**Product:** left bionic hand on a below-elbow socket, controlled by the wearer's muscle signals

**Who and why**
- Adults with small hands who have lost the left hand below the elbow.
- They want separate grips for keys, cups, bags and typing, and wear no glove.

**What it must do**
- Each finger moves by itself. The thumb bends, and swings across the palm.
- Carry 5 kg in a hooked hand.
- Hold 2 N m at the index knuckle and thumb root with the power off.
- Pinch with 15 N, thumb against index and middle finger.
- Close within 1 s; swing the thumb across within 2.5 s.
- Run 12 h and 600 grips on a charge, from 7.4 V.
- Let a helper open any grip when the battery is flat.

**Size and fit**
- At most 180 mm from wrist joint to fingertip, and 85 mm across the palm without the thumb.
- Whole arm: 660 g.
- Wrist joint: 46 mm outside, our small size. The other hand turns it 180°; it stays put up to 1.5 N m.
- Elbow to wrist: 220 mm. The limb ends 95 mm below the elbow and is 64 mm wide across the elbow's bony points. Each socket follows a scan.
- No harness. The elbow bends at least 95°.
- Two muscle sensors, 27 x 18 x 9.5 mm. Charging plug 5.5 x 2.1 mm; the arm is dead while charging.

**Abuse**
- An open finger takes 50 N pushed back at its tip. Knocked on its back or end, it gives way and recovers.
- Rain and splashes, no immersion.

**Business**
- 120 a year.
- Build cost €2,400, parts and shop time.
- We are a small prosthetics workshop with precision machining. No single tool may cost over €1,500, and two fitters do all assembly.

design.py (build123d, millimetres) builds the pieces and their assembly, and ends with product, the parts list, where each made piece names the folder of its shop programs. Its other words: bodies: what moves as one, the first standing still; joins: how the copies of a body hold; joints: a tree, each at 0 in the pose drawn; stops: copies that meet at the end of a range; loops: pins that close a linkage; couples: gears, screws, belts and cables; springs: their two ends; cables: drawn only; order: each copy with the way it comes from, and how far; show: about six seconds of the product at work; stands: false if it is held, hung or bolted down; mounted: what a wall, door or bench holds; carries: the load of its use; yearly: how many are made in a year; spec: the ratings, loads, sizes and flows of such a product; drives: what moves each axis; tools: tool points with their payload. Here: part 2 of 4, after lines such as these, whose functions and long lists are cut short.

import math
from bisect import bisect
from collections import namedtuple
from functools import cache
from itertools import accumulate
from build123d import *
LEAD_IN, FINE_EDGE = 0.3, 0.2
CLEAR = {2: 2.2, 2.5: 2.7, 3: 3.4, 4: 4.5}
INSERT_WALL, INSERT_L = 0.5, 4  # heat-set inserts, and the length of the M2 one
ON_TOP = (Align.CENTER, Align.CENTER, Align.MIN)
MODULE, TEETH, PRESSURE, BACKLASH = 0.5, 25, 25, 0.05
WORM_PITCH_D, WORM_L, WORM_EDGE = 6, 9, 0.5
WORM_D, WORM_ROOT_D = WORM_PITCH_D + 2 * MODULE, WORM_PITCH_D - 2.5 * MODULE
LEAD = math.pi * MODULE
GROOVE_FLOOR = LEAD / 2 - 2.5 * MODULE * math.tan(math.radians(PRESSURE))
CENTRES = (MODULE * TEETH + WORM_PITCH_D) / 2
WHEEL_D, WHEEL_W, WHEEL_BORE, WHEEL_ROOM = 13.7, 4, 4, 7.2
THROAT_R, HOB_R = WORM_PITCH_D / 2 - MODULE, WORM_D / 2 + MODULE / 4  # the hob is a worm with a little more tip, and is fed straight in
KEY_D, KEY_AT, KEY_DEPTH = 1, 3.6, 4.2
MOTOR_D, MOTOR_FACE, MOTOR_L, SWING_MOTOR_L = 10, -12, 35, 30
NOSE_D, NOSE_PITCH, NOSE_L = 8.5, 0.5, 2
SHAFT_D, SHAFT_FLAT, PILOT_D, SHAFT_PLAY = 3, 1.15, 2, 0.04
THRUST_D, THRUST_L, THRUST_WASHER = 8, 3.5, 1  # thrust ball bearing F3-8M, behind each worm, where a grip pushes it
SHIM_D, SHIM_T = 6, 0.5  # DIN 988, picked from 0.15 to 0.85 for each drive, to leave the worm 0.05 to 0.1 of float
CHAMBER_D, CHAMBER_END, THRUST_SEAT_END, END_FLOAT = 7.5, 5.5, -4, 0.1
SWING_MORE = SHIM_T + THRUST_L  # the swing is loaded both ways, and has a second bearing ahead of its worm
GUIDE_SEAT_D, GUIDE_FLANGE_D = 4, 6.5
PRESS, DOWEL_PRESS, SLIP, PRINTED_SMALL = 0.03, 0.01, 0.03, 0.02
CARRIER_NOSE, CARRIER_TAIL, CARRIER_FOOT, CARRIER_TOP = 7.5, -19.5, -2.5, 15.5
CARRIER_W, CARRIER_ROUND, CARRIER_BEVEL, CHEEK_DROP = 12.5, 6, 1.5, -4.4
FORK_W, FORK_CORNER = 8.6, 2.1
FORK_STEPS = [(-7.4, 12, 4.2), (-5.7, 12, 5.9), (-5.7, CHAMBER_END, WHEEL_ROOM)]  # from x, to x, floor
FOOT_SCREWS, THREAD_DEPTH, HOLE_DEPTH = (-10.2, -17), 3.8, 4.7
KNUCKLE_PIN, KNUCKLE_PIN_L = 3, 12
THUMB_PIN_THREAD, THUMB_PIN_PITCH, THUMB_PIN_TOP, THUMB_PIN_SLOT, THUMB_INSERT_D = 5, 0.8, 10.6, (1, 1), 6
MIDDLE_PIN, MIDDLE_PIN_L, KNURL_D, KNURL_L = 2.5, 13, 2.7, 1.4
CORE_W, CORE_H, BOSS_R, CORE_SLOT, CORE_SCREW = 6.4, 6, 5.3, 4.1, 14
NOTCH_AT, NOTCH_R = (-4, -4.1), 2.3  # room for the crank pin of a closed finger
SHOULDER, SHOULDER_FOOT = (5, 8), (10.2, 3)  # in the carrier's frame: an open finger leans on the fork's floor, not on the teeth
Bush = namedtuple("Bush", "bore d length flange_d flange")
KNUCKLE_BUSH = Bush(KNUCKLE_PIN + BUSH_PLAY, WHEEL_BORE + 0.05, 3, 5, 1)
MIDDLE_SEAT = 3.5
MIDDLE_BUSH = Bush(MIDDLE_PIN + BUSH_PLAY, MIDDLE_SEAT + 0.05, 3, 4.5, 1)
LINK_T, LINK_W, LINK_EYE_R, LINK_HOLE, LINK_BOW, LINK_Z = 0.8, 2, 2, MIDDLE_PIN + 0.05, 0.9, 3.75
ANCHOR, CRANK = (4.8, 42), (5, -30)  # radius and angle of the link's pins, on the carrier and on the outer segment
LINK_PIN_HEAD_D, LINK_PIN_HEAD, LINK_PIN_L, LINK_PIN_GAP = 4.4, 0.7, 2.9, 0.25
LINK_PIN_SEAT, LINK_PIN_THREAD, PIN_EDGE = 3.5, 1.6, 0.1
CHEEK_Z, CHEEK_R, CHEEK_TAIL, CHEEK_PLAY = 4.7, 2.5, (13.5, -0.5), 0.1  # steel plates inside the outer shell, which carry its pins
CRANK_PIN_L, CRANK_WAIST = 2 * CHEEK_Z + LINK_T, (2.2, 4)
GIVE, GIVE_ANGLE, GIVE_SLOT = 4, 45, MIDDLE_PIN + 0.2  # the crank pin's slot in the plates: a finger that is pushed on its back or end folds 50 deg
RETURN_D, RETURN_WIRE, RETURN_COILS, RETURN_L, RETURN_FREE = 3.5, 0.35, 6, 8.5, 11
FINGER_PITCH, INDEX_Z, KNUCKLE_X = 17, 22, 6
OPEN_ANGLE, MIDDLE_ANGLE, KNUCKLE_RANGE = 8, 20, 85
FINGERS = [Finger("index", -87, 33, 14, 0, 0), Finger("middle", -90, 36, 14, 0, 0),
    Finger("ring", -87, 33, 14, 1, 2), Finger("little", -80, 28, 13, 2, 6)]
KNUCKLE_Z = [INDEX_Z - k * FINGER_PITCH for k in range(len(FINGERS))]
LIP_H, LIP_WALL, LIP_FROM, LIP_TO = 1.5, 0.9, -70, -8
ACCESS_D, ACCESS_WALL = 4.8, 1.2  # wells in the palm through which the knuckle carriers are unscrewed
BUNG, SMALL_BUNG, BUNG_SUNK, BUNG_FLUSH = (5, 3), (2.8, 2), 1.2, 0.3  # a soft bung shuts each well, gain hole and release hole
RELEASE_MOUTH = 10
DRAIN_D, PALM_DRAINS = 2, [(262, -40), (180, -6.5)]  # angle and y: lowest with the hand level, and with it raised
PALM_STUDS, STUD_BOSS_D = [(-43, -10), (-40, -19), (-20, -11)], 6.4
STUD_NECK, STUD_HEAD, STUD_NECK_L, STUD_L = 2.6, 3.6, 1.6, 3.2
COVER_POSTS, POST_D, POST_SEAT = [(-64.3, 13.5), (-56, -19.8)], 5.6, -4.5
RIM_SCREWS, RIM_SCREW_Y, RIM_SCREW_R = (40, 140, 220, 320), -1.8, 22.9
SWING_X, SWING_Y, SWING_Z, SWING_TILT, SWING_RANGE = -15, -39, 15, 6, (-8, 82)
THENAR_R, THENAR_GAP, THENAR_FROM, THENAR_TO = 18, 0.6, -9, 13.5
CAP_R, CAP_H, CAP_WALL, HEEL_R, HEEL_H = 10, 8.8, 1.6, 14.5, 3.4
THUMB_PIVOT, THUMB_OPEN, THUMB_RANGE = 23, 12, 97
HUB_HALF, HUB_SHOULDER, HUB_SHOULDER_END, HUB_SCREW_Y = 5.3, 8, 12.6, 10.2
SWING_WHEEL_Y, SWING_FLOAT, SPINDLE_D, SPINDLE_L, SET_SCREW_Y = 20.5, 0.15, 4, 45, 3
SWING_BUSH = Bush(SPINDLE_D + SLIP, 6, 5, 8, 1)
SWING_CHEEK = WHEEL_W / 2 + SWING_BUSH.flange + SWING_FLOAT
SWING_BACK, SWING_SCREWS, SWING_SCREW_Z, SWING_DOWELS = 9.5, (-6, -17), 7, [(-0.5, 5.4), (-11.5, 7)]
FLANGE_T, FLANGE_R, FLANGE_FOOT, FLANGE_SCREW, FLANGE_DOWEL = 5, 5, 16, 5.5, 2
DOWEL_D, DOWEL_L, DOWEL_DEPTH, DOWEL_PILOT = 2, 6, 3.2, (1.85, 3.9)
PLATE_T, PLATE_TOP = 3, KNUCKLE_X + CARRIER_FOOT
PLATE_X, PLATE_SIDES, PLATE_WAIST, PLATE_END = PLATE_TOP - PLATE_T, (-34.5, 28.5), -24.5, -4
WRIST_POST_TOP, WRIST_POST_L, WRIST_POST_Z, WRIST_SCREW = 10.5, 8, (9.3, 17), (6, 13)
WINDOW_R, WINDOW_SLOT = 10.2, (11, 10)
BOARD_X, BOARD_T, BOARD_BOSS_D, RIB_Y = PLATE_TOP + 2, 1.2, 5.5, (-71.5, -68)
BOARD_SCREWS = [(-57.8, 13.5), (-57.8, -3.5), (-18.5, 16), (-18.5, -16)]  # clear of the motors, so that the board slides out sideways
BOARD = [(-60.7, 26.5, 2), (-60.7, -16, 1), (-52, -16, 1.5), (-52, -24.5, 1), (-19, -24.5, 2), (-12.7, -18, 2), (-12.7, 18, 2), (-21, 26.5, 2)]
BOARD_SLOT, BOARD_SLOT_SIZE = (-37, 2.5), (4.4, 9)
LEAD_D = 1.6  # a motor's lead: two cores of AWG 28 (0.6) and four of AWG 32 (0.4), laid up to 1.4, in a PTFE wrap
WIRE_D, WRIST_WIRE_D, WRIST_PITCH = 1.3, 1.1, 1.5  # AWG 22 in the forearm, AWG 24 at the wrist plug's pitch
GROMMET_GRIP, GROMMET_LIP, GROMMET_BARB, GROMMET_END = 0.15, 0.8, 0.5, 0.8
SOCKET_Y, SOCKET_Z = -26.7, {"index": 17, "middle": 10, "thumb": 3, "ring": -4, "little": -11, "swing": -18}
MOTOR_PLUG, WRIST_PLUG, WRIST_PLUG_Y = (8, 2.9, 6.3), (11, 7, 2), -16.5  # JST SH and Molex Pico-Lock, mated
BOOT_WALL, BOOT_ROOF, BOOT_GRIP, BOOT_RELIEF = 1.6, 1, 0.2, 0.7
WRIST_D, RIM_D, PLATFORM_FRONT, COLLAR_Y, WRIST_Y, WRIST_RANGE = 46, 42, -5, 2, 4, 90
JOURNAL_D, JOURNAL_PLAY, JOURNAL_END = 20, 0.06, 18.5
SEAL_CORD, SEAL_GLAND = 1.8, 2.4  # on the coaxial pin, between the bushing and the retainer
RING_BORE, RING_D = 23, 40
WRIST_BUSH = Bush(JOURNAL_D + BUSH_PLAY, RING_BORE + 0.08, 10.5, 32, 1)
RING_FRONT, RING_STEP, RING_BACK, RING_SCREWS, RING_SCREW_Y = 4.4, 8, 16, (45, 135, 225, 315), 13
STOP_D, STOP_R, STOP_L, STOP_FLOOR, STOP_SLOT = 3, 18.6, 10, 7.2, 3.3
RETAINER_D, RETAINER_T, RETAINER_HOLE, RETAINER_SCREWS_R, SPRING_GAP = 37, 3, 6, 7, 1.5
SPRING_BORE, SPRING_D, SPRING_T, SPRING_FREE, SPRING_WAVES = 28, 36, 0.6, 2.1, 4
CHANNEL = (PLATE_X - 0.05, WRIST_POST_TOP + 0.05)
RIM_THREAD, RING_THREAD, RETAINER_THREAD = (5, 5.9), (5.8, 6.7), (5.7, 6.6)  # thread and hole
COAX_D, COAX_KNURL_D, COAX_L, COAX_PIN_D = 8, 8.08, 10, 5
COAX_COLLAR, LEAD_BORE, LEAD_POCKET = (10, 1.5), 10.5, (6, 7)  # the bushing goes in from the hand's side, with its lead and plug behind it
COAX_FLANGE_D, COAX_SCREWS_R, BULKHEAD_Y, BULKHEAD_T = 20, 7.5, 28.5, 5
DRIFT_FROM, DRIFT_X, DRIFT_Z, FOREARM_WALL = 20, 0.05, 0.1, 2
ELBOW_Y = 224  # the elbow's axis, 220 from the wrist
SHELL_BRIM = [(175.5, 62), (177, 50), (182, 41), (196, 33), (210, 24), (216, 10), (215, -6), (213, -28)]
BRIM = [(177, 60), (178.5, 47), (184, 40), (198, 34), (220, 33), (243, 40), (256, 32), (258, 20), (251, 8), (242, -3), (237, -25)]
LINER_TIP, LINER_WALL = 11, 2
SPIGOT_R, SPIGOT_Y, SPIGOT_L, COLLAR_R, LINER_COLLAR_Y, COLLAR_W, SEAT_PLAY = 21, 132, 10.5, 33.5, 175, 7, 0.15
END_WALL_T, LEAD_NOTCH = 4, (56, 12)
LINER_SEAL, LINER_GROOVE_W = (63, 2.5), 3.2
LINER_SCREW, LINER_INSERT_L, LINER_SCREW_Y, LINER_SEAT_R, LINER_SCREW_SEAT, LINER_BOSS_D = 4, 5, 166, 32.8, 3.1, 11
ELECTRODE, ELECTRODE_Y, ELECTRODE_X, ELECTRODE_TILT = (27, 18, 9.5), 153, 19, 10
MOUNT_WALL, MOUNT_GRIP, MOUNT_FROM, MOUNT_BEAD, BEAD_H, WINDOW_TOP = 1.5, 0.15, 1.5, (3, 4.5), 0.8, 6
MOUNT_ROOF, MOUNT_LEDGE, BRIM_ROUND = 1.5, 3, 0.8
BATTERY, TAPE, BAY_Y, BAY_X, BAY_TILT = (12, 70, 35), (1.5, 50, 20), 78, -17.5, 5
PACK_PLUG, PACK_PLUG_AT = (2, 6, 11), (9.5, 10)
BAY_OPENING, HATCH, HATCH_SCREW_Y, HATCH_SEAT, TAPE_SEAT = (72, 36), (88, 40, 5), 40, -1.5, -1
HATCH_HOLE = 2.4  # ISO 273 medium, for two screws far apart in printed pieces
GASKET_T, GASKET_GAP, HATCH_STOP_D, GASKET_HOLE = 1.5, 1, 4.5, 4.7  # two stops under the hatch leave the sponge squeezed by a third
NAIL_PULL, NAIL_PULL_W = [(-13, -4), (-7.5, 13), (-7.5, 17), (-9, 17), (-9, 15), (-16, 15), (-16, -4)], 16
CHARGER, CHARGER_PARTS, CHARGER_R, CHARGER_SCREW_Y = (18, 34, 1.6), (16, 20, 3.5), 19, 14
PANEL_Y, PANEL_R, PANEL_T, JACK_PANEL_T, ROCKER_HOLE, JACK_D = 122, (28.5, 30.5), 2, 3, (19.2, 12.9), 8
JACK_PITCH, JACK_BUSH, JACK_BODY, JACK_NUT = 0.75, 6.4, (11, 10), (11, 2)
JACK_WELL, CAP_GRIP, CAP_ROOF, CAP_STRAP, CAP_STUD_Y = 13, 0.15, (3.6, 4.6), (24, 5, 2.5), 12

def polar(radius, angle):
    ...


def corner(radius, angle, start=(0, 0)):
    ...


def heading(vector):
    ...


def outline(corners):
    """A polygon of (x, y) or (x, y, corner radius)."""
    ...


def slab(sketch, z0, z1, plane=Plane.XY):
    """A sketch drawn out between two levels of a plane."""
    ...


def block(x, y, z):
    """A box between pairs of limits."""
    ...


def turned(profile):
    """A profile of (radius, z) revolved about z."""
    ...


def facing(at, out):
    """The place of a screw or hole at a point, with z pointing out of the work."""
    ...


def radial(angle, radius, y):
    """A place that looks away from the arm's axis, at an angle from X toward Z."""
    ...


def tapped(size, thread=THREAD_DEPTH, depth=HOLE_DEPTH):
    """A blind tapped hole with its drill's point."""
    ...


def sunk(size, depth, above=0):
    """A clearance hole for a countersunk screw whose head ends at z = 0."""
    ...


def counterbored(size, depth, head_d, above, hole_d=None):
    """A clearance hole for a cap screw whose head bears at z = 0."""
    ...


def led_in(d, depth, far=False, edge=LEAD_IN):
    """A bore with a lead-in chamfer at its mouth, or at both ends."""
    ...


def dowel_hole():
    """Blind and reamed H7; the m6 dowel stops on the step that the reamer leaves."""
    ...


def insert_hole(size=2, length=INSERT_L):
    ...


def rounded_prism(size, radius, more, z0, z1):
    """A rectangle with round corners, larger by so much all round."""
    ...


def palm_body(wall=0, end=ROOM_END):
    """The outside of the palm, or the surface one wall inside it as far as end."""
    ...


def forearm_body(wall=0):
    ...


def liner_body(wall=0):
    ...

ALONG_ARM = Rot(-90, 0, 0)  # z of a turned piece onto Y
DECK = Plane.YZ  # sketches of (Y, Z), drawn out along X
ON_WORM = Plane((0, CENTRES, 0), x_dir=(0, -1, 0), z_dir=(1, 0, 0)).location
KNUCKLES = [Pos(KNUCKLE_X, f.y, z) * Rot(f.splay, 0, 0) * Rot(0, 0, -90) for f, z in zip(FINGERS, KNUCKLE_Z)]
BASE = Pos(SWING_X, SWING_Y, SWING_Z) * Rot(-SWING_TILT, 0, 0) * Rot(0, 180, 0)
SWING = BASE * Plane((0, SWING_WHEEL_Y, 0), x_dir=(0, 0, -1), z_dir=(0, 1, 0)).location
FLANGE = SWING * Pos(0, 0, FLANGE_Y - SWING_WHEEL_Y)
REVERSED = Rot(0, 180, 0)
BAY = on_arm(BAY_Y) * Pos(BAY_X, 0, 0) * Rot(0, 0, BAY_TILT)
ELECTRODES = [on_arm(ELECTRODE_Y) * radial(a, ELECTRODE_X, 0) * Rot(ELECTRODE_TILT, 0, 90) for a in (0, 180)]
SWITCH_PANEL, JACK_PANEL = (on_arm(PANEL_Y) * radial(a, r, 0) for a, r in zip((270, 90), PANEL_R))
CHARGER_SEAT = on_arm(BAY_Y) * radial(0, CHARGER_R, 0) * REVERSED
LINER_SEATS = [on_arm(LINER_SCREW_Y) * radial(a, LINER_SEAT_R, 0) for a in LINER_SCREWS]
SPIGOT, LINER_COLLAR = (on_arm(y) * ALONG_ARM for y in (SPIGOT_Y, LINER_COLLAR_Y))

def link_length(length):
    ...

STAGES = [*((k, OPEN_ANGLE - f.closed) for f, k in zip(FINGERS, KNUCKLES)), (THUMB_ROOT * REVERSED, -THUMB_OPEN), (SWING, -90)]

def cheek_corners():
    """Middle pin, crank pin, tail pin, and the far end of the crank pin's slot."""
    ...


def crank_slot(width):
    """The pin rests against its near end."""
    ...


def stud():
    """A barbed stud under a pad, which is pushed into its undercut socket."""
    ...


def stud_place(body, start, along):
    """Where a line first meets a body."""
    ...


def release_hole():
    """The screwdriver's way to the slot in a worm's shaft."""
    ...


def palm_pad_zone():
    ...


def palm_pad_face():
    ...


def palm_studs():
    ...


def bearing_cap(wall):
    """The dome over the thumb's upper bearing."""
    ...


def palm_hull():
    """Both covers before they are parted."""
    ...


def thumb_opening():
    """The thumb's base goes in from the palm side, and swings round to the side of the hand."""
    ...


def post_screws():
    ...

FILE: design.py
def make_palm_shell():
    with BuildPart() as shell:
        add(palm_hull())
        add(bearing_cap(0) - bearing_cap(CAP_WALL) - palm_body(LIP_WALL))
        with Locations(palm_studs()):
            add(Pos(0, 0, -1) * Solid.make_cylinder(STUD_BOSS_D / 2, STUD_L + 2.2))
        # Parted at X = 0, with a lip that runs up inside the back cover
        lip = block((-1, LIP_H), (LIP_FROM, LIP_TO), (-50, 50)) & palm_body(LIP_WALL + 0.2)
        add(block((0, 40), (-110, 10), (-50, 50)) - lip, mode=Mode.SUBTRACT)
        add(slab(offset(plate_outline(), 0.3), PLATE_X, PLATE_TOP, DECK), mode=Mode.SUBTRACT)
        # The posts run on to the chassis, which their screws clamp between the two covers
        with Locations(deck_places(COVER_POSTS, 0, 1)):
            Cylinder(POST_D / 2, PLATE_X, align=ON_TOP)
        with Locations(BASE):
            add(thumb_opening(), mode=Mode.SUBTRACT)
        # Bevel under the thumb's heel
        with Locations(BASE * ALONG_ARM * Pos(0, 0, THENAR_TO + THENAR_GAP)):
            add(turned([(HEEL_R - 0.7, -1), (HEEL_R + 0.7 * HEEL_H, HEEL_H), (HEEL_R + 6.5, HEEL_H), (HEEL_R + 6.5, -1)]) & block((-12, 30),
                (-15.6, 30), (-5, 5)), mode=Mode.SUBTRACT)
        with Locations(FLANGE):
            add(slab(offset(flange_side(), 0.4), -FLANGE_T - 0.4, 1), mode=Mode.SUBTRACT)
        add(palm_pad_zone() - palm_body(LIP_WALL), mode=Mode.SUBTRACT)
        with Locations(palm_studs()):
            add(stud(), mode=Mode.SUBTRACT)
        with Locations(post_screws()):
            add(counterbored(2, 6, 4.2, 12), mode=Mode.SUBTRACT)
        with Locations(deck_places(FOOT_HOLES, PLATE_X, -1)):
            Cylinder(ACCESS_D / 2, 30, align=ON_TOP, mode=Mode.SUBTRACT)
        add(SWING * release_hole(), mode=Mode.SUBTRACT)
        with Locations([radial(angle, RIM_D / 2, y) for angle, y in PALM_DRAINS]):
            Cylinder(DRAIN_D / 2, 20, align=ON_TOP, mode=Mode.SUBTRACT)
    return shell.part


@cache
def bung_places():
    wells = [stud_place(palm_body(), (-50, y, z), (1, 0, 0)) * Pos(0, 0, BUNG_SUNK) for y, z in FOOT_HOLES]
    return [*wells, *(hole_mouth(forearm_body(), place) for place in ELECTRODES)]


@cache
def small_bung_places():
    return [*(frame * ON_WORM * Pos(0, 0, RELEASE_MOUTH) * REVERSED for frame, _ in STAGES[:5]), hole_mouth(palm_body(), SWING * ON_WORM)]


def hole_mouth(body, place):
    """Just under the skin where a place's z leaves a body, looking in."""
    return stud_place(body, (place * Pos(0, 0, 40)).position, -Plane(place).z_dir) * Pos(0, 0, BUNG_FLUSH)


def make_palm_pad():
    with BuildPart() as pad:
        add(palm_pad_zone())
        add(palm_body(LIP_WALL), mode=Mode.SUBTRACT)
        with Locations(palm_studs()):
            add(stud())
        add(palm_pad_face(), mode=Mode.INTERSECT)
    return pad.part


# ---------------------------------------------------------------- forearm


def beyond_brim(line):
    """A trim line at the elbow: low at the crease, and high at both sides."""
    with BuildPart() as part:
        with BuildSketch(DECK):
            with BuildLine():
                Spline(line)
                Polyline(line[-1], (ELBOW_Y + 50, line[-1][1]), (ELBOW_Y + 50, line[0][1]), line[0])
            make_face()
        extrude(amount=60, both=True)
    return part.part


def brim_edges(part):
    return part.faces().filter_by(GeomType.EXTRUSION).edges()


def bay_prism(length, width, corner, x0, x1):
    return BAY * slab(outline([(y * length / 2, z * width / 2, corner) for y, z in ((-1, -1), (1, -1), (1, 1), (-1, 1))]), x0, x1, DECK)


def hatch_places(x):
    return [BAY * facing((x, side * HATCH_SCREW_Y, 0), (-1, 0, 0)) for side in (-1, 1)]


def ring_screws():
    return [radial(a, WRIST_D / 2, RING_SCREW_Y) for a in RING_SCREWS]


def coax_places(y):
    return [facing((0, y, side * COAX_SCREWS_R), (0, -1, 0)) for side in (-1, 1)]


def charger_places(z):
    return [CHARGER_SEAT * Pos(0, side * CHARGER_SCREW_Y, z) for side in (-1, 1)]


def bay_opening():
    """The way in for the pack, with a notch for its plug."""
    with BuildSketch() as opening:
        RectangleRounded(*BAY_OPENING, 1)
        with Locations((BAY_OPENING[0] / 2, PACK_PLUG_AT[1])):
            RectangleRounded(2 * PACK_PLUG[1] - 1, PACK_PLUG[2] + 1, 0.5)
    return opening.sketch


def end_wall():
    """The seat for the socket's spigot, with a notch on each side for an electrode's lead."""
    half = END_WALL_T / 2
    with BuildPart() as wall:
        add(turned([(SPIGOT_R, -half), (40, -half), (40, half), (SPIGOT_R + 0.5, half), (SPIGOT_R, half - 0.5)]))
        add(rounded_prism(LEAD_NOTCH, 3, 0, -half, half), mode=Mode.SUBTRACT)
    return wall.part


def make_forearm_shell():
    depth = GASKET_GAP + INSERT_L + 2
    with BuildPart() as room:
        add(forearm_body(FOREARM_WALL))
        # What stays inside: bulkhead, the hatch's frame, and pads for switch, charge socket, charger and screws
        add(block((-40, 40), (0, BULKHEAD_Y + BULKHEAD_T), (-40, 40)), mode=Mode.SUBTRACT)
        add(bay_prism(HATCH[0] + 3, HATCH[1] + 3, HATCH[2] + 1, -20, depth), mode=Mode.SUBTRACT)
        with Locations(charger_places(0)):
            Cylinder(3.5, 12, align=(Align.CENTER, Align.CENTER, Align.MAX), mode=Mode.SUBTRACT)
        with Locations(SWITCH_PANEL * Pos(0, 0, -PANEL_T)):
            Box(26, 20, 8, align=ON_TOP, mode=Mode.SUBTRACT)
        with Locations(JACK_PANEL * Pos(0, 0, -JACK_PANEL_T)):
            Cylinder(8.5, 10, align=ON_TOP, mode=Mode.SUBTRACT)
            with Locations((0, CAP_STUD_Y)):
                Cylinder(3, 10, align=ON_TOP, mode=Mode.SUBTRACT)
        with Locations(LINER_SEATS):
            Cylinder(LINER_BOSS_D / 2 - 0.5, 3, align=ON_TOP, mode=Mode.SUBTRACT)
        # Both seats of the socket; the collar's has a lead-in for the O-ring
        add(SPIGOT * end_wall(), mode=Mode.SUBTRACT)
        add(LINER_COLLAR * turned([(COLLAR_R, -5), (COLLAR_R + 2, -7), (COLLAR_R + 2, 5.5), (COLLAR_R, 2)]), mode=Mode.SUBTRACT)
    with BuildPart() as shell:
        add(forearm_body())
        add(room.part, mode=Mode.SUBTRACT)
        add(beyond_brim(SHELL_BRIM), mode=Mode.SUBTRACT)
        fillet(brim_edges(shell.part), BRIM_ROUND)
        with Locations(ALONG_ARM):
            add(turned([(0, 0), (RING_D / 2 + 0.1, 0), (RING_D / 2 + 0.1, BULKHEAD_Y), (5, BULKHEAD_Y), (5, BULKHEAD_Y + 8), (0, BULKHEAD_Y + 8)]),
                mode=Mode.SUBTRACT)
        add(bay_prism(HATCH[0] + 0.5, HATCH[1] + 0.5, HATCH[2], -20, GASKET_GAP), mode=Mode.SUBTRACT)
        # The frame has no floor: with the pack out, the plugs, the switch and the charger are in reach
        add(BAY * slab(bay_opening(), 0, depth + 1, DECK), mode=Mode.SUBTRACT)
        with Locations(SWITCH_PANEL):
            Box(23, 17, 8, align=ON_TOP, mode=Mode.SUBTRACT)
            Box(*ROCKER_HOLE, 8, mode=Mode.SUBTRACT)
        with Locations(JACK_PANEL):
            Cylinder(JACK_WELL / 2, 8, align=ON_TOP, mode=Mode.SUBTRACT)
            Cylinder(JACK_D / 2 + 0.1, 10, mode=Mode.SUBTRACT)
        with Locations(JACK_PANEL * cap_stud()):
            add(stud(), mode=Mode.SUBTRACT)
        # A weep hole on the underside, at the lowest place of a hanging arm
        with Locations(radial(270, RIM_D / 2 - 3, BULKHEAD_Y + BULKHEAD_T + DRAIN_D * 0.6)):
            Cylinder(DRAIN_D / 2, 10, align=ON_TOP, mode=Mode.SUBTRACT)
        with Locations(ring_screws()):
            add(sunk(2.5, 4, 2), mode=Mode.SUBTRACT)
        # With its bung out, a screwdriver sets each electrode's gain while the arm is worn
        with Locations(ELECTRODES):
            Cylinder(ACCESS_D / 2, 25, align=ON_TOP, mode=Mode.SUBTRACT)
        with Locations([seat * Pos(0, 0, LINER_SCREW_SEAT) for seat in LINER_SEATS]):
            add(sunk(LINER_SCREW, 4, 2), mode=Mode.SUBTRACT)
        with Locations(*hatch_places(GASKET_GAP), *coax_places(BULKHEAD_Y), *charger_places(0)):
            add(insert_hole(), mode=Mode.SUBTRACT)
    return shell.part


def make_hatch():
    """The pack hangs on its flat seat, and so comes out with it; a finger lifts it by the nail pull."""
    length, width = BAY_OPENING
    with BuildPart() as hatch:
        add(bay_prism(*HATCH, -20, 0))
        add(forearm_body(), mode=Mode.INTERSECT)
        seat = bay_prism(TAPE[1] + 2, TAPE[2] + 2, 2, -21, TAPE_SEAT)
        seat -= BAY * block((-21, TAPE_SEAT - FOREARM_WALL), (1 - TAPE[1] / 2, 0), (-TAPE[2], TAPE[2]))
        add((bay_prism(length, width - 2, 4, -20, 1) & forearm_body(FOREARM_WALL)) - seat, mode=Mode.SUBTRACT)
        add(BAY * slab(outline(NAIL_PULL), -NAIL_PULL_W / 2, NAIL_PULL_W / 2), mode=Mode.SUBTRACT)
        with Locations(hatch_places(GASKET_GAP)):
            Cylinder(HATCH_STOP_D / 2, GASKET_GAP, align=ON_TOP)
        with Locations(hatch_places(HATCH_SEAT)):
            add(counterbored(2, 5, 4.2, 15, HATCH_HOLE), mode=Mode.SUBTRACT)
    return hatch.part


def gasket_outline():
    with BuildSketch() as gasket:
        RectangleRounded(*HATCH)
        add(bay_opening(), mode=Mode.SUBTRACT)
        with GridLocations(2 * HATCH_SCREW_Y, 0, 2, 1):
            Circle(GASKET_HOLE / 2, mode=Mode.SUBTRACT)
    return gasket.sketch


def make_hatch_gasket():
    """Closed-cell EPDM sponge"""
    return slab(gasket_outline(), 0, GASKET_T)


def cap_stud():
    return facing((0, CAP_STUD_Y, CAP_ROOF[0] - 0.3), (0, 0, -1))


def make_charge_cap():
    """Its skirt is squeezed into the well round the charge socket; it hangs on a strap with a barbed stud, and lifts by a tab"""
    (ceiling, top), (length, width, middle) = CAP_ROOF, CAP_STRAP
    outer, inner = JACK_WELL / 2 + CAP_GRIP, JACK_NUT[0] / 2
    with BuildPart() as cap:
        add(turned([(0, ceiling), (inner, ceiling), (inner, 0), (outer - 0.5, 0), (outer, 0.5), (outer, top), (0, top)]))
        with BuildSketch(Plane((0, middle, ceiling))):
            SlotOverall(length, width, rotation=90)
        extrude(amount=top - ceiling)
        with Locations(cap_stud()):
            add(stud())
        split(bisect_by=Plane.XY.offset(top), keep=Keep.BOTTOM)
    return cap.part


def electrode_prism(more, z0, z1):
    return rounded_prism(ELECTRODE, 4, more, z0, z1)


def make_inner_socket():
    spigot, nose = SPIGOT_R - SEAT_PLAY, -END_WALL_T / 2 - 0.5
    collar, half, floor, groove = COLLAR_R - SEAT_PLAY, COLLAR_W / 2, LINER_SEAL[0] / 2, LINER_GROOVE_W / 2
    with BuildPart() as liner:
        add(liner_body())
        with Locations(ELECTRODES):
            add(electrode_prism(MOUNT_WALL + BEAD_H + 1.7, -3, WINDOW_TOP))
        with Locations(LINER_SEATS):
            Cylinder(LINER_BOSS_D / 2, 10, align=(Align.CENTER, Align.CENTER, Align.MAX))
            Box(LINER_BOSS_D, LINER_COLLAR_Y - LINER_SCREW_Y - 2.5, 10, align=(Align.CENTER, Align.MIN, Align.MAX))
        add(SPIGOT * turned([(0, nose), (spigot - 0.5, nose), (spigot, nose + 0.5), (spigot, nose + SPIGOT_L), (0, nose + SPIGOT_L)]))
        add(LINER_COLLAR * turned([(0, -half), (collar - 0.5, -half), (collar, 0.5 - half), (collar, -groove), (floor, -groove),
            (floor, groove), (collar, groove), (collar, half), (0, half)]))
        add(liner_body(LINER_WALL), mode=Mode.SUBTRACT)
        add(beyond_brim(BRIM), mode=Mode.SUBTRACT)
        fillet(brim_edges(liner.part), BRIM_ROUND)
        with Locations(ELECTRODES):
            add(electrode_prism(MOUNT_WALL, -6, 12), mode=Mode.SUBTRACT)
            add(electrode_prism(MOUNT_WALL + BEAD_H, *MOUNT_BEAD), mode=Mode.SUBTRACT)
        with Locations(LINER_SEATS):
            add(insert_hole(LINER_SCREW, LINER_INSERT_L), mode=Mode.SUBTRACT)
    return liner.part


def mount_pocket():
    """Room for the electrode, a notch for its lead, and a window to its gain screw."""
    length, _, height = ELECTRODE
    with BuildPart() as pocket:
        add(electrode_prism(-MOUNT_GRIP, MOUNT_FROM, height))
        add(electrode_prism(-MOUNT_LEDGE, height, height + MOUNT_ROOF))
        add(block((-length / 2 - MOUNT_WALL - MOUNT_GRIP, 0), (-WIRE_D, WIRE_D), (WINDOW_TOP + 1, height + MOUNT_ROOF)))
    return pocket.part


def make_electrode_mount():
    """The bead sits in the window's groove, and the roof holds the electrode against the skin."""
    with BuildPart() as mount:
        add(electrode_prism(MOUNT_WALL + MOUNT_GRIP, MOUNT_FROM, ELECTRODE[2] + MOUNT_ROOF))
        add(electrode_prism(MOUNT_WALL + BEAD_H, *MOUNT_BEAD))
        add(mount_pocket(), mode=Mode.SUBTRACT)
    return mount.part


# ---------------------------------------------------------------- worm stage


def flatted(play):
    """The section of the gearhead's shaft, with or without play."""
    with BuildSketch() as shape:
        Circle((SHAFT_D - play) / 2)
        with Locations((SHAFT_FLAT - play / 2, 0)):
            Rectangle(SHAFT_D, SHAFT_D, align=(Align.MIN, Align.CENTER), mode=Mode.SUBTRACT)
    return shape.sketch


def make_worm():
    tip, root, half = WORM_D / 2, WORM_ROOT_D / 2, WORM_L / 2
    over = tip + 0.1
    mouth = GROOVE_FLOOR / 2 + (over - root) * math.tan(math.radians(PRESSURE))
    with BuildPart() as groove:
        with BuildSketch(Plane.XZ):
            add(outline([(root, -GROOVE_FLOOR / 2), (over, -mouth), (over, mouth), (root, GROOVE_FLOOR / 2)]))
        sweep(path=Edge.make_helix(LEAD, LEAD, WORM_PITCH_D / 2), is_frenet=True)
    with BuildPart() as worm:
        add(turned([(0, -half), (tip - WORM_EDGE, -half), (tip, WORM_EDGE - half), (tip, half - WORM_EDGE), (tip - WORM_EDGE, half), (0, half)]))
        for turn in range(-4, 4):
            add(Pos(0, 0, turn * LEAD) * groove.part, mode=Mode.SUBTRACT)
        add(slab(flatted(0), -half, half), mode=Mode.SUBTRACT)
        mouth = SHAFT_D / 2 + FINE_EDGE
        with Locations(facing((0, 0, half), (0, 0, 1)), facing((0, 0, -half), (0, 0, -1))):
            add(turned([(0, 0), (mouth, 0), (0, -mouth)]), mode=Mode.SUBTRACT)
    return worm.part


def wheel_section(z):
    """Teeth at the height z, one of them on x, as the hob leaves them; toward both faces they thicken and their gaps grow shallow."""
    pitch_r, root_r, tip_r = MODULE * TEETH / 2, CENTRES - math.sqrt(HOB_R**2 - z * z), WHEEL_D / 2 + 0.04

    def half_tooth(radius, side):
        """The most that the hob's thread leaves standing as hob and wheel turn together."""
        left = []
        for turn in (k / 100 for k in range(-40, 41)):
            height = CENTRES - radius * math.cos(turn)
            reach = math.hypot(height, z)
            if not turn or reach < HOB_R:
                gap = (LEAD / 2 - BACKLASH) / 2 + (reach - WORM_PITCH_D / 2) * math.tan(math.radians(PRESSURE))
                shift = side * LEAD * math.atan2(z, height) / (2 * math.pi)
                left.append(turn + (gap + shift - radius * math.sin(turn)) / pitch_r)
        return math.degrees(min(left))

    radii, step, edges = [root_r + share * (tip_r - root_r) for share in (0, 0.2, 0.5, 1)], 360 / TEETH, []
    flanks = [[(r, side * half_tooth(r, side)) for r in radii] for side in (-1, 1)]
    for at in (k * step for k in range(TEETH)):
        rising, falling = ([polar(r, at + angle) for r, angle in flank] for flank in flanks)
        edges += [Edge.make_spline(rising, parameters=[0, 1, 2.4, 4.6]), Edge.make_line(rising[-1], falling[-1])]
        edges += [Edge.make_spline(falling[::-1], parameters=[0, 2.2, 3.6, 4.6]), Edge.make_line(falling[0], polar(root_r, at + step + flanks[0][0][1]))]
    return Pos(0, 0, z) * Wire(edges)


def make_worm_wheel():
    """Hard-drawn bronze with a throat and hollow flanks, which touch the worm along lines and bed in."""
    outer = WHEEL_W / 2 + 0.1
    with BuildPart() as wheel:
        Cylinder(WHEEL_D / 2, WHEEL_W, rotation=(0, 0, 180))
        Torus(CENTRES, THROAT_R, rotation=(0, 0, 180), mode=Mode.SUBTRACT)
        add(Solid.make_loft([wheel_section(z) for z in (-outer, -outer / 2, 0, outer / 2, outer)]), mode=Mode.INTERSECT)
        with Locations((0, 0, WHEEL_W / 2)):
            add(led_in(WHEEL_BORE, WHEEL_W, True, FINE_EDGE), mode=Mode.SUBTRACT)
        with GridLocations(2 * KEY_AT, 0, 2, 1):
            Cylinder(KEY_D / 2, WHEEL_W, mode=Mode.SUBTRACT)
    return wheel.part


def sleeve(bore, d, length, flange_d, flange, edge=FINE_EDGE):
    """A flanged bush: the flange lies on z = 0 and the sleeve hangs below it."""
    return [(bore / 2, -length), (d / 2 - edge, -length), (d / 2, edge - length), (d / 2, 0), (flange_d / 2, 0),
        (flange_d / 2, flange), (bore / 2 + edge, flange), (bore / 2, flange - edge)]


FRONT_GUIDE = Bush(PILOT_D, GUIDE_SEAT_D + PRESS, CARRIER_NOSE - CHAMBER_END, GUIDE_FLANGE_D, CHAMBER_END - WORM_L / 2 - END_FLOAT)
THRUST_BACK = WORM_L / 2 + SHIM_T + THRUST_L
REAR_GUIDE_D, REAR_GUIDE_L = THRUST_D - SHAFT_PLAY, -MOTOR_FACE - NOSE_L - THRUST_BACK


def make_front_guide():
    return turned(sleeve(*FRONT_GUIDE))


def make_rear_guide():
    bore, outer, edge = SHAFT_D / 2, REAR_GUIDE_D / 2, FINE_EDGE
    return turned([(bore + edge, 0), (outer, 0), (outer, REAR_GUIDE_L - edge), (outer - edge, REAR_GUIDE_L), (bore, REAR_GUIDE_L), (bore, edge)])


def make_knuckle_bush():
    return turned(sleeve(*KNUCKLE_BUSH))


def make_middle_bush():
    return turned(sleeve(*MIDDLE_BUSH))


def drive_bore(more=0):
    """Motor seat 10 H7, nose thread M8.5 x 0.5, bearing seat 8 H7, worm chamber and the seat of the front guide; more: room for a second bearing."""
    seat, nose, bearing, guide, thread_end = MOTOR_D / 2, NOSE_D / 2, THRUST_D / 2, GUIDE_SEAT_D / 2, MOTOR_FACE + NOSE_L + 1.5 * NOSE_PITCH
    chamber = [(bearing, CHAMBER_END + more)] if more else [(bearing, THRUST_SEAT_END), (CHAMBER_D / 2, THRUST_SEAT_END), (CHAMBER_D / 2, CHAMBER_END)]
    return ON_WORM * turned([
        (0, CARRIER_TAIL), (seat + LEAD_IN, CARRIER_TAIL), (seat, CARRIER_TAIL + LEAD_IN), (seat, MOTOR_FACE), (nose, MOTOR_FACE), (nose, thread_end),
        (bearing, thread_end), *chamber, (guide, CHAMBER_END + more), (guide, CARRIER_NOSE + more), (0, CARRIER_NOSE + more)])


def carrier_side():
    return outline([
        (CARRIER_TAIL, CARRIER_FOOT), (-6, CARRIER_FOOT, 3.5), (-3, CHEEK_DROP, 3), (3.5, CHEEK_DROP, 4), (CARRIER_NOSE, 1, 3),
        (CARRIER_NOSE, CARRIER_TOP - CARRIER_BEVEL), (CARRIER_NOSE - CARRIER_BEVEL, CARRIER_TOP), (CARRIER_TAIL, CARRIER_TOP)])


def carrier_section(half, top, bottom):
    radius = CARRIER_ROUND + top - CARRIER_TOP
    return outline([(bottom, -half), (top, -half, radius), (top, half, radius), (bottom, half)])


def fork_step(x0, x1):
    """One level of the fork, seen from the palm side, as (z, x)."""
    return outline([(z * FORK_W / 2, x, FORK_CORNER) for z, x in ((-1, x0), (1, x0), (1, x1), (-1, x1))])

def make_knuckle_carrier():
    half = CARRIER_W / 2
    with BuildPart() as carrier:
        add(slab(carrier_side(), -half, half))
        add(slab(carrier_section(half, CARRIER_TOP, -10), CARRIER_TAIL - 1, CARRIER_NOSE + 1, Plane.YZ), mode=Mode.INTERSECT)
        add(drive_bore(), mode=Mode.SUBTRACT)
        for x0, x1, floor in FORK_STEPS:
            add(slab(fork_step(x0, x1), -10, floor, Plane.ZX), mode=Mode.SUBTRACT)
        with Locations((0, 0, half)):
            add(led_in(KNUCKLE_PIN - DOWEL_PRESS, CARRIER_W, True), mode=Mode.SUBTRACT)
        with Locations((*corner(*ANCHOR), half)):
            add(led_in(LINK_PIN_SEAT, CARRIER_W, True, PIN_EDGE), mode=Mode.SUBTRACT)
        with Locations([facing((x, CARRIER_FOOT, 0), (0, -1, 0)) for x in FOOT_SCREWS]):
            add(tapped(2), mode=Mode.SUBTRACT)
        # Grease hole over the worm; in the thumb it takes the cover's screw
        with Locations(facing((0, CENTRES, 0), (0, 1, 0))):
            Cylinder(1, 8, align=ON_TOP, mode=Mode.SUBTRACT)
    return carrier.part


# ---------------------------------------------------------------- finger cores and links


def blended(shape, radius, wanted):
    """Rounds those corners of a sketch that the test picks."""
    with BuildSketch() as sketch:
        add(shape)
        fillet([v for v in sketch.vertices() if wanted(v)], radius)
    return sketch.sketch


def core_side(length):
    heel, toe = (Vector(x, FORK_STEPS[1][2]).rotate(Axis.Z, -OPEN_ANGLE) for x in SHOULDER)
    tangent = polar(BOSS_R, heading(heel) + math.degrees(math.acos(BOSS_R / heel.length)))
    with BuildSketch() as side:
        with Locations(Rot(0, 0, 180)):
            Circle(BOSS_R)
        Rectangle(length, CORE_H, align=(Align.MIN, Align.CENTER))
        with Locations((length, 0)):
            Circle(CORE_H / 2)
        add(outline([(0, 0), (SHOULDER_FOOT[0], 0), SHOULDER_FOOT, *((p.X, p.Y) for p in (toe, heel, tangent))]))
    rounded = blended(side.sketch, 3.5, lambda v: 0 < v.X < BOSS_R and abs(v.Y + CORE_H / 2) < 0.01)
    with BuildSketch() as notched:
        add(blended(rounded, 1.6, lambda v: math.dist((v.X, v.Y), SHOULDER_FOOT) < 0.01))
        with Locations(Pos(length, 0) * Pos(*NOTCH_AT)):
            Circle(NOTCH_R, mode=Mode.SUBTRACT)
    return notched.sketch


def wheel_seat():
    """Slot, bore and pin holes for a wheel on the origin, in an arm that runs along x."""
    with BuildPart() as seat:
        add(block((-10, WHEEL_ROOM), (-10, 10), (-CORE_SLOT / 2, CORE_SLOT / 2)))
        with Locations((0, 0, CORE_W / 2)):
            add(led_in(WHEEL_BORE, CORE_W, True, FINE_EDGE))
        with GridLocations(2 * KEY_AT, 0, 2, 1):
            Cylinder(KEY_D / 2, CORE_W)
    return seat.part


def make_finger_core(finger=FINGERS[0]):
    with BuildPart() as core:
        add(slab(core_side(finger.length), -CORE_W / 2, CORE_W / 2))
        add(wheel_seat(), mode=Mode.SUBTRACT)
        with Locations((finger.length, 0, CORE_W / 2)):
            add(led_in(MIDDLE_SEAT, CORE_W, True, FINE_EDGE), mode=Mode.SUBTRACT)
        with Locations(facing((CORE_SCREW, 0, 0), (0, -1, 0))):
            Cylinder(1, CORE_H, mode=Mode.SUBTRACT)
    return core.part


def make_long_core():
    return make_finger_core(FINGERS[1])


def make_short_core():
    return make_finger_core(FINGERS[3])


def link_outline(finger):
    """Two eyes and a bar that bows round both joint bushes. A grip pulls it; pushed, it slides the crank pin along its slot."""
    span = link_length(finger.length)
    with BuildSketch() as side:
        with Locations((0, 0), (span, 0)):
            Circle(LINK_EYE_R)
        path = [(0, LINK_BOW), (span / 4, LINK_BOW), (span * 3 / 4, -LINK_BOW), (span, -LINK_BOW)]
        edges = [[(x, y + side * LINK_W / 2, *([20] if 0 < x < span else [])) for x, y in path] for side in (-1, 1)]
        add(outline(edges[0] + edges[1][::-1]))
    return blended(side.sketch, 1, lambda v: abs(abs(v.Y) - abs(LINK_W / 2 - LINK_BOW)) < 0.01 and min(v.X, span - v.X) < 2.1)


def make_spring_link(finger=FINGERS[0]):
    with BuildPart() as link:
        add(slab(link_outline(finger), -LINK_T / 2, LINK_T / 2))
        with Locations((0, 0), (link_length(finger.length), 0)):
            Cylinder(LINK_HOLE / 2, LINK_T, mode=Mode.SUBTRACT)
    return link.part


def make_long_link():
    return make_spring_link(FINGERS[1])


def make_short_link():
    return make_spring_link(FINGERS[3])


def cheek_outline():
    return offset(outline(cheek_corners()), CHEEK_R)


def make_cheek_plate():
    """It leads the links' pull from the crank pin to the middle pin, so that the nylon bears only the tip's moment, on the long arm to the tail pin."""
    with BuildPart() as plate:
        with BuildSketch():
            add(cheek_outline())
            add(crank_slot(GIVE_SLOT), mode=Mode.SUBTRACT)
            with Locations((0, 0), CHEEK_TAIL):
                Circle((MIDDLE_PIN + SLIP) / 2, mode=Mode.SUBTRACT)
        extrude(amount=LINK_T / 2, both=True)
    return plate.part


def crank_pin_profile():
    """The return spring sits in its waist, and the shell's cheeks shut it in."""
    r, end, waist, half = MIDDLE_PIN / 2, CRANK_PIN_L / 2, CRANK_WAIST[0] / 2, CRANK_WAIST[1] / 2
    return [(0, -end), (r - PIN_EDGE, -end), (r, PIN_EDGE - end), (r, -half), (waist, -half), (waist, half), (r, half), (r, end), (0, end)]


def make_crank_pin():
    return turned(crank_pin_profile())


def make_return_spring():
    return make_tube(RETURN_D - 2 * RETURN_WIRE, RETURN_D, 0, RETURN_L)


def link_pin_profile():
    """A journal right through the link, a larger seat in the carrier's cheek and a head; the bore is tapped for a puller.

    The seat is 0.02 to 0.03 tight, which is 150 MPa or more all round; the link rocks it with 40 MPa in a grip and 110 under 2 N m.
    """
    bore, journal, seat, head = LINK_PIN_THREAD / 2, (LINK_HOLE - 2 * SLIP) / 2, (LINK_PIN_SEAT + PRESS) / 2, LINK_PIN_HEAD_D / 2
    cheek = (CARRIER_W - FORK_W) / 2
    return [(bore, -LINK_PIN_L), (journal - PIN_EDGE, -LINK_PIN_L), (journal, PIN_EDGE - LINK_PIN_L), (journal, -cheek),
        (seat - PIN_EDGE, -cheek), (seat, PIN_EDGE - cheek), (seat, 0), (head, 0), (head, LINK_PIN_HEAD), (bore, LINK_PIN_HEAD)]


def make_link_pin():
    return turned(link_pin_profile())


def thumb_pin_profile():
    """It slips through the carrier and the bushes; its shoulder seats on the carrier's cheek."""
    shank, thread, edge, top = (KNUCKLE_PIN - SLIP) / 2, THUMB_PIN_THREAD / 2, THUMB_PIN_PITCH / 2, THUMB_PIN_TOP - CARRIER_W / 2
    return [(0, -KNUCKLE_PIN_L), (shank - LEAD_IN, -KNUCKLE_PIN_L), (shank, LEAD_IN - KNUCKLE_PIN_L), (shank, 0),
        (thread - edge, 0), (thread, edge), (thread, top), (0, top)]


def make_thumb_pin():
    (width, depth), profile = THUMB_PIN_SLOT, thumb_pin_profile()
    with BuildPart() as pin:
        add(turned(profile))
        with Locations((0, 0, profile[-1][1])):
            Box(2 * THUMB_PIN_THREAD, width, 2 * depth, mode=Mode.SUBTRACT)
    return pin.part


# ---------------------------------------------------------------- thumb swing

HUB_END = SWING_WHEEL_Y - WHEEL_W / 2


def thumb_carrier_side():
    arm = CORE_H / 2
    with BuildSketch() as side:
        add(outline([
            (-HUB_HALF, THENAR_FROM, 1), (HUB_HALF, THENAR_FROM, 1), (HUB_HALF, -arm, 2.2),
            (THUMB_PIVOT, -arm), (THUMB_PIVOT, arm), (HUB_SHOULDER, arm, 2.2),
            (HUB_SHOULDER, HUB_SHOULDER_END), (HUB_HALF, HUB_SHOULDER_END, 2.2), (HUB_HALF, HUB_END), (-HUB_HALF, HUB_END)]))
        with Locations((THUMB_PIVOT, 0)):
            Circle(BOSS_R)
    return blended(side.sketch, 3.5, lambda v: THUMB_PIVOT - BOSS_R < v.X < THUMB_PIVOT)


def set_screw_place(radius):
    """It looks through the chassis's window."""
    return facing((-radius, SET_SCREW_Y, 0), (-1, 0, 0))


def make_thumb_carrier():
    with BuildPart() as carrier:
        add(slab(thumb_carrier_side(), -CORE_W / 2, CORE_W / 2))
        with Locations(Pos(THUMB_PIVOT, 0, 0) * REVERSED):
            add(wheel_seat(), mode=Mode.SUBTRACT)
        with Locations(facing((0, HUB_END, 0), (0, 1, 0))):
            add(led_in(SPINDLE_D + SLIP, HUB_END - THENAR_FROM, True), mode=Mode.SUBTRACT)
        with Locations(set_screw_place(0)):
            Cylinder(2.5 / 2, HUB_HALF, align=ON_TOP, mode=Mode.SUBTRACT)
        with Locations([facing((x, HUB_END, 0), (0, 1, 0)) for x in (-KEY_AT, KEY_AT)]):
            add(turned([(0, 0), (KEY_D / 2, 0), (KEY_D / 2, -KEY_DEPTH), (0, -KEY_DEPTH - 0.3 * KEY_D)]), mode=Mode.SUBTRACT)
        with Locations(facing((HUB_SHOULDER, HUB_SCREW_Y, 0), (1, 0, 0))):
            add(tapped(2), mode=Mode.SUBTRACT)
    return carrier.part


def swing_housing_side():
    nose = CARRIER_NOSE + SWING_MORE
    return outline([(CARRIER_TAIL, 3), (-7, 3, 3.5), (-4.5, -5.5, 5), (3.5, -5.5, 5),
        (nose, 6.5, 3), (nose, CARRIER_TOP, 1), (CARRIER_TAIL, CARRIER_TOP)])


def swing_pocket():
    with BuildSketch() as pocket:
        Circle(WHEEL_ROOM)
        add(outline([(-WHEEL_ROOM, -10), (16, -10), (16, FORK_STEPS[1][2]), (0, FORK_STEPS[1][2]), (0, 0), (-WHEEL_ROOM, 0)]))
    return pocket.sketch


def swing_screws():
    return [facing((x, CARRIER_TOP, SWING_SCREW_Z), (0, 1, 0)) for x in SWING_SCREWS]


def swing_dowels():
    return [facing((x, CARRIER_TOP, z), (0, 1, 0)) for x, z in SWING_DOWELS]


def make_swing_housing():
    with BuildPart() as housing:
        add(slab(swing_housing_side(), -CARRIER_W / 2, SWING_BACK))
        add(drive_bore(SWING_MORE), mode=Mode.SUBTRACT)
        add(slab(swing_pocket(), -CARRIER_W, SWING_CHEEK), mode=Mode.SUBTRACT)
        with Locations(facing((0, 0, SWING_CHEEK), (0, 0, -1))):
            add(led_in(SWING_BUSH.d, SWING_BACK - SWING_CHEEK), mode=Mode.SUBTRACT)
        with Locations(swing_screws()):
            add(tapped(2), mode=Mode.SUBTRACT)
        with Locations(swing_dowels()):
            add(dowel_hole(), mode=Mode.SUBTRACT)
    return housing.part


def flange_side():
    foot, half = CARRIER_TOP, FLANGE_FOOT / 2
    return outline([(-FLANGE_R, -FLANGE_R, FLANGE_R - 0.1), (FLANGE_R, -FLANGE_R, FLANGE_R - 0.1),
        (FLANGE_R, 4, 4), (half, 9, 2), (half, foot), (-half, foot), (-half, 9, 2), (-FLANGE_R, 4, 4)])


def flange_screws():
    return [facing((x, CARRIER_TOP, -FLANGE_T / 2), (0, 1, 0)) for x in (-FLANGE_SCREW, FLANGE_SCREW)]


def flange_dowels():
    return [facing((x, CARRIER_TOP, -FLANGE_T / 2), (0, 1, 0)) for x in (-FLANGE_DOWEL, FLANGE_DOWEL)]


def make_thumb_flange():
    with BuildPart() as flange:
        add(slab(flange_side(), -FLANGE_T, 0))
        add(led_in(SWING_BUSH.d, FLANGE_T), mode=Mode.SUBTRACT)
        with Locations(flange_screws()):
            add(tapped(2), mode=Mode.SUBTRACT)
        with Locations(flange_dowels()):
            add(dowel_hole(), mode=Mode.SUBTRACT)
    return flange.part


# ---------------------------------------------------------------- chassis and board


def on_deck(place):
    return (place.position.Y, place.position.Z)


FOOT_HOLES = [on_deck(knuckle * Pos(x, 0, 0)) for knuckle in KNUCKLES for x in FOOT_SCREWS]
SWING_HOLES = [on_deck(SWING * place) for place in swing_screws()]
FLANGE_HOLES = [on_deck(FLANGE * place) for place in flange_screws()]
DOWELS = [*(SWING * place for place in swing_dowels()), *(FLANGE * place for place in flange_dowels())]
DOWEL_HOLES = [on_deck(place) for place in DOWELS]


def plate_outline():
    (low, high), post = PLATE_SIDES, WRIST_POST_Z[1]
    front, gap = [f.y - FORK_STEPS[0][0] + 0.3 for f in FINGERS], [z - FINGER_PITCH / 2 for z in KNUCKLE_Z]
    steps = [(front[0], high, 2), (front[0], gap[0] + 2, 3.2), (front[1], gap[0] - 2, 2), (front[1], gap[1] + 2, 2),
        (front[2], gap[1] - 2, 3.2), (front[2], gap[2] + 2, 2), (front[3], gap[2] - 1, 3.2), (front[3], low, 2)]
    return outline(steps + [(-56, low, 4), (-44, PLATE_WAIST, 6), (-19, PLATE_WAIST, 4), (-12, -post, 3.2),
        (PLATE_END, -post), (PLATE_END, post), (-12, post, 3.2), (-24, high, 6)])


def plate_window():
    with BuildSketch() as window:
        with Locations((SWING_Y, SWING_Z)):
            Circle(WINDOW_R)
        with Locations((SWING_Y, SWING_Z - WINDOW_SLOT[0] / 2)):
            SlotCenterToCenter(*WINDOW_SLOT, rotation=90)
    return window.sketch


def wrist_posts():
    inner, outer = WRIST_POST_Z
    return [outline([(PLATE_END - WRIST_POST_L, side * inner), (PLATE_END, side * inner),
        (PLATE_END, side * outer), (PLATE_END - WRIST_POST_L, side * outer)]) for side in (-1, 1)]


def plate_ribs():
    """Keys that square each pair of neighbouring carriers."""
    ribs = []
    for k, pair in enumerate(zip(KNUCKLES, KNUCKLES[1:])):
        flanks = [[on_deck(knuckle * Pos(finger.y - y, 0, side * (CARRIER_W / 2 + 0.1))) for y in RIB_Y]
            for knuckle, finger, side in zip(pair, FINGERS[k:], (-1, 1))]
        ribs.append(outline(flanks[0] + flanks[1][::-1]))
    return ribs


def wrist_screws(y):
    return [facing((WRIST_SCREW[0], y, side * WRIST_SCREW[1]), (0, 1, 0)) for side in (-1, 1)]


def deck_places(spots, x, out):
    return [facing((x, y, z), (out, 0, 0)) for y, z in spots]


def make_chassis():
    with BuildPart() as chassis:
        add(slab(plate_outline(), PLATE_X, PLATE_TOP, DECK))
        add([slab(post, PLATE_TOP, WRIST_POST_TOP, DECK) for post in wrist_posts()])
        add([slab(rib, PLATE_TOP, BOARD_X, DECK) for rib in plate_ribs()])
        with Locations(deck_places(BOARD_SCREWS, PLATE_TOP, 1)):
            Cylinder(BOARD_BOSS_D / 2, BOARD_X - PLATE_TOP, align=ON_TOP)
            Cylinder(1, 10, mode=Mode.SUBTRACT)
        add(slab(plate_window(), PLATE_X, PLATE_TOP, DECK), mode=Mode.SUBTRACT)
        with Locations(*deck_places(FOOT_HOLES, PLATE_X, -1), *deck_places(SWING_HOLES, PLATE_TOP, 1)):
            add(sunk(2, PLATE_T), mode=Mode.SUBTRACT)
        with Locations(deck_places(COVER_POSTS + FLANGE_HOLES, PLATE_X, 1)):
            Cylinder(CLEAR[2] / 2, PLATE_T, align=ON_TOP, mode=Mode.SUBTRACT)
        # Four dowels put both bearings of the thumb's swing in line
        with Locations(deck_places(DOWEL_HOLES, PLATE_X, -1)):
            add(led_in(DOWEL_D + SLIP, PLATE_T, edge=FINE_EDGE), mode=Mode.SUBTRACT)
        with Locations(wrist_screws(PLATE_END - WRIST_POST_L)):
            Cylinder(1.5, WRIST_POST_L, align=ON_TOP, mode=Mode.SUBTRACT)
    return chassis.part


def board_slot():
    with BuildSketch() as slot:
        with Locations(BOARD_SLOT):
            RectangleRounded(*BOARD_SLOT_SIZE, 1)
    return slot.sketch


def make_control_board():
    with BuildPart() as board:
        with BuildSketch():
            add(outline(BOARD))
            add(board_slot(), mode=Mode.SUBTRACT)
            with Locations(BOARD_SCREWS):
                Circle(CLEAR[2] / 2, mode=Mode.SUBTRACT)
        extrude(amount=BOARD_T)
    return board.part


def make_lead_grommet():
    """Slit with a knife and closed round the thumb's lead, so that the swing pulls on the board and not on the plug."""
    with BuildPart() as grommet:
        for more, z0, z1 in ((GROMMET_BARB, -GROMMET_END, 0), (GROMMET_GRIP, 0, BOARD_T), (GROMMET_LIP, BOARD_T, BOARD_T + GROMMET_END)):
            add(rounded_prism(BOARD_SLOT_SIZE, 1, more, z0, z1))
        chamfer(grommet.edges().group_by(Axis.Z)[0], GROMMET_BARB)
        Cylinder(LEAD_D / 2, 10, mode=Mode.SUBTRACT)
    return grommet.part


def plug_blocks(more, height=None):
    """The board's seven plugs, larger by so much all round."""
    sizes = [*((SOCKET_Y, z, *MOTOR_PLUG) for z in SOCKET_Z.values()), (WRIST_PLUG_Y, 0, WRIST_PLUG[1], WRIST_PLUG[0], WRIST_PLUG[2])]
    return [block((x - a / 2 - more, x + a / 2 + more), (y - b / 2 - more, y + b / 2 + more), (0, height or h)) for x, y, a, b, h in sizes]


def boot_hull():
    (length, width, height), rows, half = MOTOR_PLUG, SOCKET_Z.values(), WRIST_PLUG[0] / 2 + BOOT_WALL
    with BuildPart() as hull:
        with Locations((SOCKET_Y, (min(rows) + max(rows)) / 2)):
            add(rounded_prism((length, max(rows) - min(rows) + width), 0, BOOT_WALL, 0, height + BOOT_ROOF))
        add(block((SOCKET_Y, WRIST_PLUG_Y + WRIST_PLUG[1] / 2 + BOOT_WALL), (-half, half), (0, WRIST_PLUG[2] + BOOT_ROOF)))
    return hull.part


def make_plug_boot():
    """Packed with silicone grease, it grips the plugs and lies on the varnish round them; a knife slit lets each lead into its hole."""
    wires = (5 * WRIST_PITCH + WRIST_WIRE_D) / 2
    with BuildPart() as boot:
        add(boot_hull())
        add(plug_blocks(-BOOT_GRIP), mode=Mode.SUBTRACT)
        add(plug_blocks(BOOT_RELIEF, BOOT_RELIEF), mode=Mode.SUBTRACT)
        add(block((WRIST_PLUG_Y, 0), (-wires, wires), (0, (WRIST_PLUG[2] + WRIST_WIRE_D) / 2)), mode=Mode.SUBTRACT)
        with Locations([(SOCKET_Y, z, MOTOR_PLUG[2]) for z in SOCKET_Z.values()]):
            Cylinder(LEAD_D / 2, BOOT_ROOF, align=ON_TOP, mode=Mode.SUBTRACT)
    return boot.part


# ---------------------------------------------------------------- wrist

COAX_SEAT_Y, WRIST_SCREW_SEAT, RETAINER_Y = JOURNAL_END - SEAL_GLAND - COAX_L, 0.8, RING_BACK + SPRING_GAP
RETAINER_FRONT = RING_BACK + 0.2
STOP_SWEEP = WRIST_RANGE - math.degrees((STOP_SLOT - STOP_D) / 2 / STOP_R)
RETAINER_HOLES = [corner(RETAINER_SCREWS_R, angle) for angle in (0, 120, 240)]


def axial(spots, y, out=1):
    return [facing((x, y, z), (0, out, 0)) for x, z in spots]


def platform_profile():
    rim, journal = RIM_D / 2, (JOURNAL_D - JOURNAL_PLAY) / 2
    return [
        (LEAD_BORE / 2, PLATFORM_FRONT), (rim - LEAD_IN, PLATFORM_FRONT), (rim, PLATFORM_FRONT + LEAD_IN),
        (rim, COLLAR_Y), (WRIST_D / 2, COLLAR_Y), (WRIST_D / 2, WRIST_Y),
        (journal, WRIST_Y), (journal, JOURNAL_END - LEAD_IN), (journal - LEAD_IN, JOURNAL_END), (COAX_D / 2 + LEAD_IN, JOURNAL_END),
        (COAX_D / 2, JOURNAL_END - LEAD_IN), (COAX_D / 2, COAX_SEAT_Y + LEAD_IN), (COAX_D / 2 + LEAD_IN, COAX_SEAT_Y), (LEAD_BORE / 2, COAX_SEAT_Y)]


def lead_pocket():
    with BuildSketch() as pocket:
        with Locations((LEAD_POCKET[0] / 2, 0)):
            SlotCenterToCenter(LEAD_POCKET[0], LEAD_BORE + 0.4)
    return pocket.sketch


def make_wrist_platform():
    with BuildPart() as platform:
        with Locations(ALONG_ARM):
            add(turned(platform_profile()))
        # Channel that squares the chassis, and a way for the lead over it
        add(block(CHANNEL, (PLATFORM_FRONT, PLATE_END), (-WRIST_D, WRIST_D)), mode=Mode.SUBTRACT)
        add(slab(lead_pocket(), -PLATFORM_FRONT - LEAD_POCKET[1], -PLATFORM_FRONT, Plane.XZ), mode=Mode.SUBTRACT)
        with Locations(wrist_screws(WRIST_SCREW_SEAT)):
            add(counterbored(3, 6, 6, WRIST_Y - WRIST_SCREW_SEAT), mode=Mode.SUBTRACT)
        with Locations([radial(a, RIM_D / 2, RIM_SCREW_Y) for a in RIM_SCREWS]):
            add(tapped(2, *RIM_THREAD), mode=Mode.SUBTRACT)
        with Locations(axial(RETAINER_HOLES, JOURNAL_END)):
            add(tapped(2.5, *RETAINER_THREAD), mode=Mode.SUBTRACT)
        with Locations(axial([(-STOP_R, 0)], WRIST_Y)):
            add(led_in(STOP_D - DOWEL_PRESS, WRIST_Y - PLATFORM_FRONT), mode=Mode.SUBTRACT)
    return platform.part


def ring_profile():
    outer, spigot, bore, recess, floor = WRIST_D / 2, RING_D / 2, RING_BORE / 2, WRIST_BUSH.flange_d / 2 + 0.1, WRIST_Y + WRIST_BUSH.flange
    return [
        (recess, RING_FRONT), (outer - LEAD_IN, RING_FRONT), (outer, RING_FRONT + LEAD_IN),
        (outer, RING_STEP), (spigot, RING_STEP), (spigot, RING_BACK - 0.5),
        (spigot - 0.5, RING_BACK), (bore, RING_BACK), (bore, floor + LEAD_IN), (bore + LEAD_IN, floor), (recess, floor)]


def stop_slot():
    with BuildSketch() as slot:
        SlotArc(Edge.make_circle(STOP_R, start_angle=180 - STOP_SWEEP, end_angle=180 + STOP_SWEEP), STOP_SLOT)
    return slot.sketch


def make_wrist_ring():
    with BuildPart() as ring:
        with Locations(ALONG_ARM):
            add(turned(ring_profile()))
            add(slab(stop_slot(), RING_FRONT, STOP_FLOOR), mode=Mode.SUBTRACT)
        with Locations([radial(a, RING_D / 2, RING_SCREW_Y) for a in RING_SCREWS]):
            add(tapped(2.5, *RING_THREAD), mode=Mode.SUBTRACT)
    return ring.part


def make_wrist_bush():
    return turned(sleeve(*WRIST_BUSH, 0.4))


def retainer_profile():
    """A recess centres it on the journal, and a pilot centres the spring."""
    back, outer, hole, recess, pilot = JOURNAL_END + RETAINER_T, RETAINER_D / 2, RETAINER_HOLE / 2, JOURNAL_D / 2 + 0.05, SPRING_BORE / 2 - 0.15
    return [
        (hole, JOURNAL_END), (recess, JOURNAL_END), (recess, RETAINER_FRONT), (pilot, RETAINER_FRONT), (pilot, RETAINER_Y),
        (outer - LEAD_IN, RETAINER_Y), (outer, RETAINER_Y + LEAD_IN), (outer, back), (hole, back)]
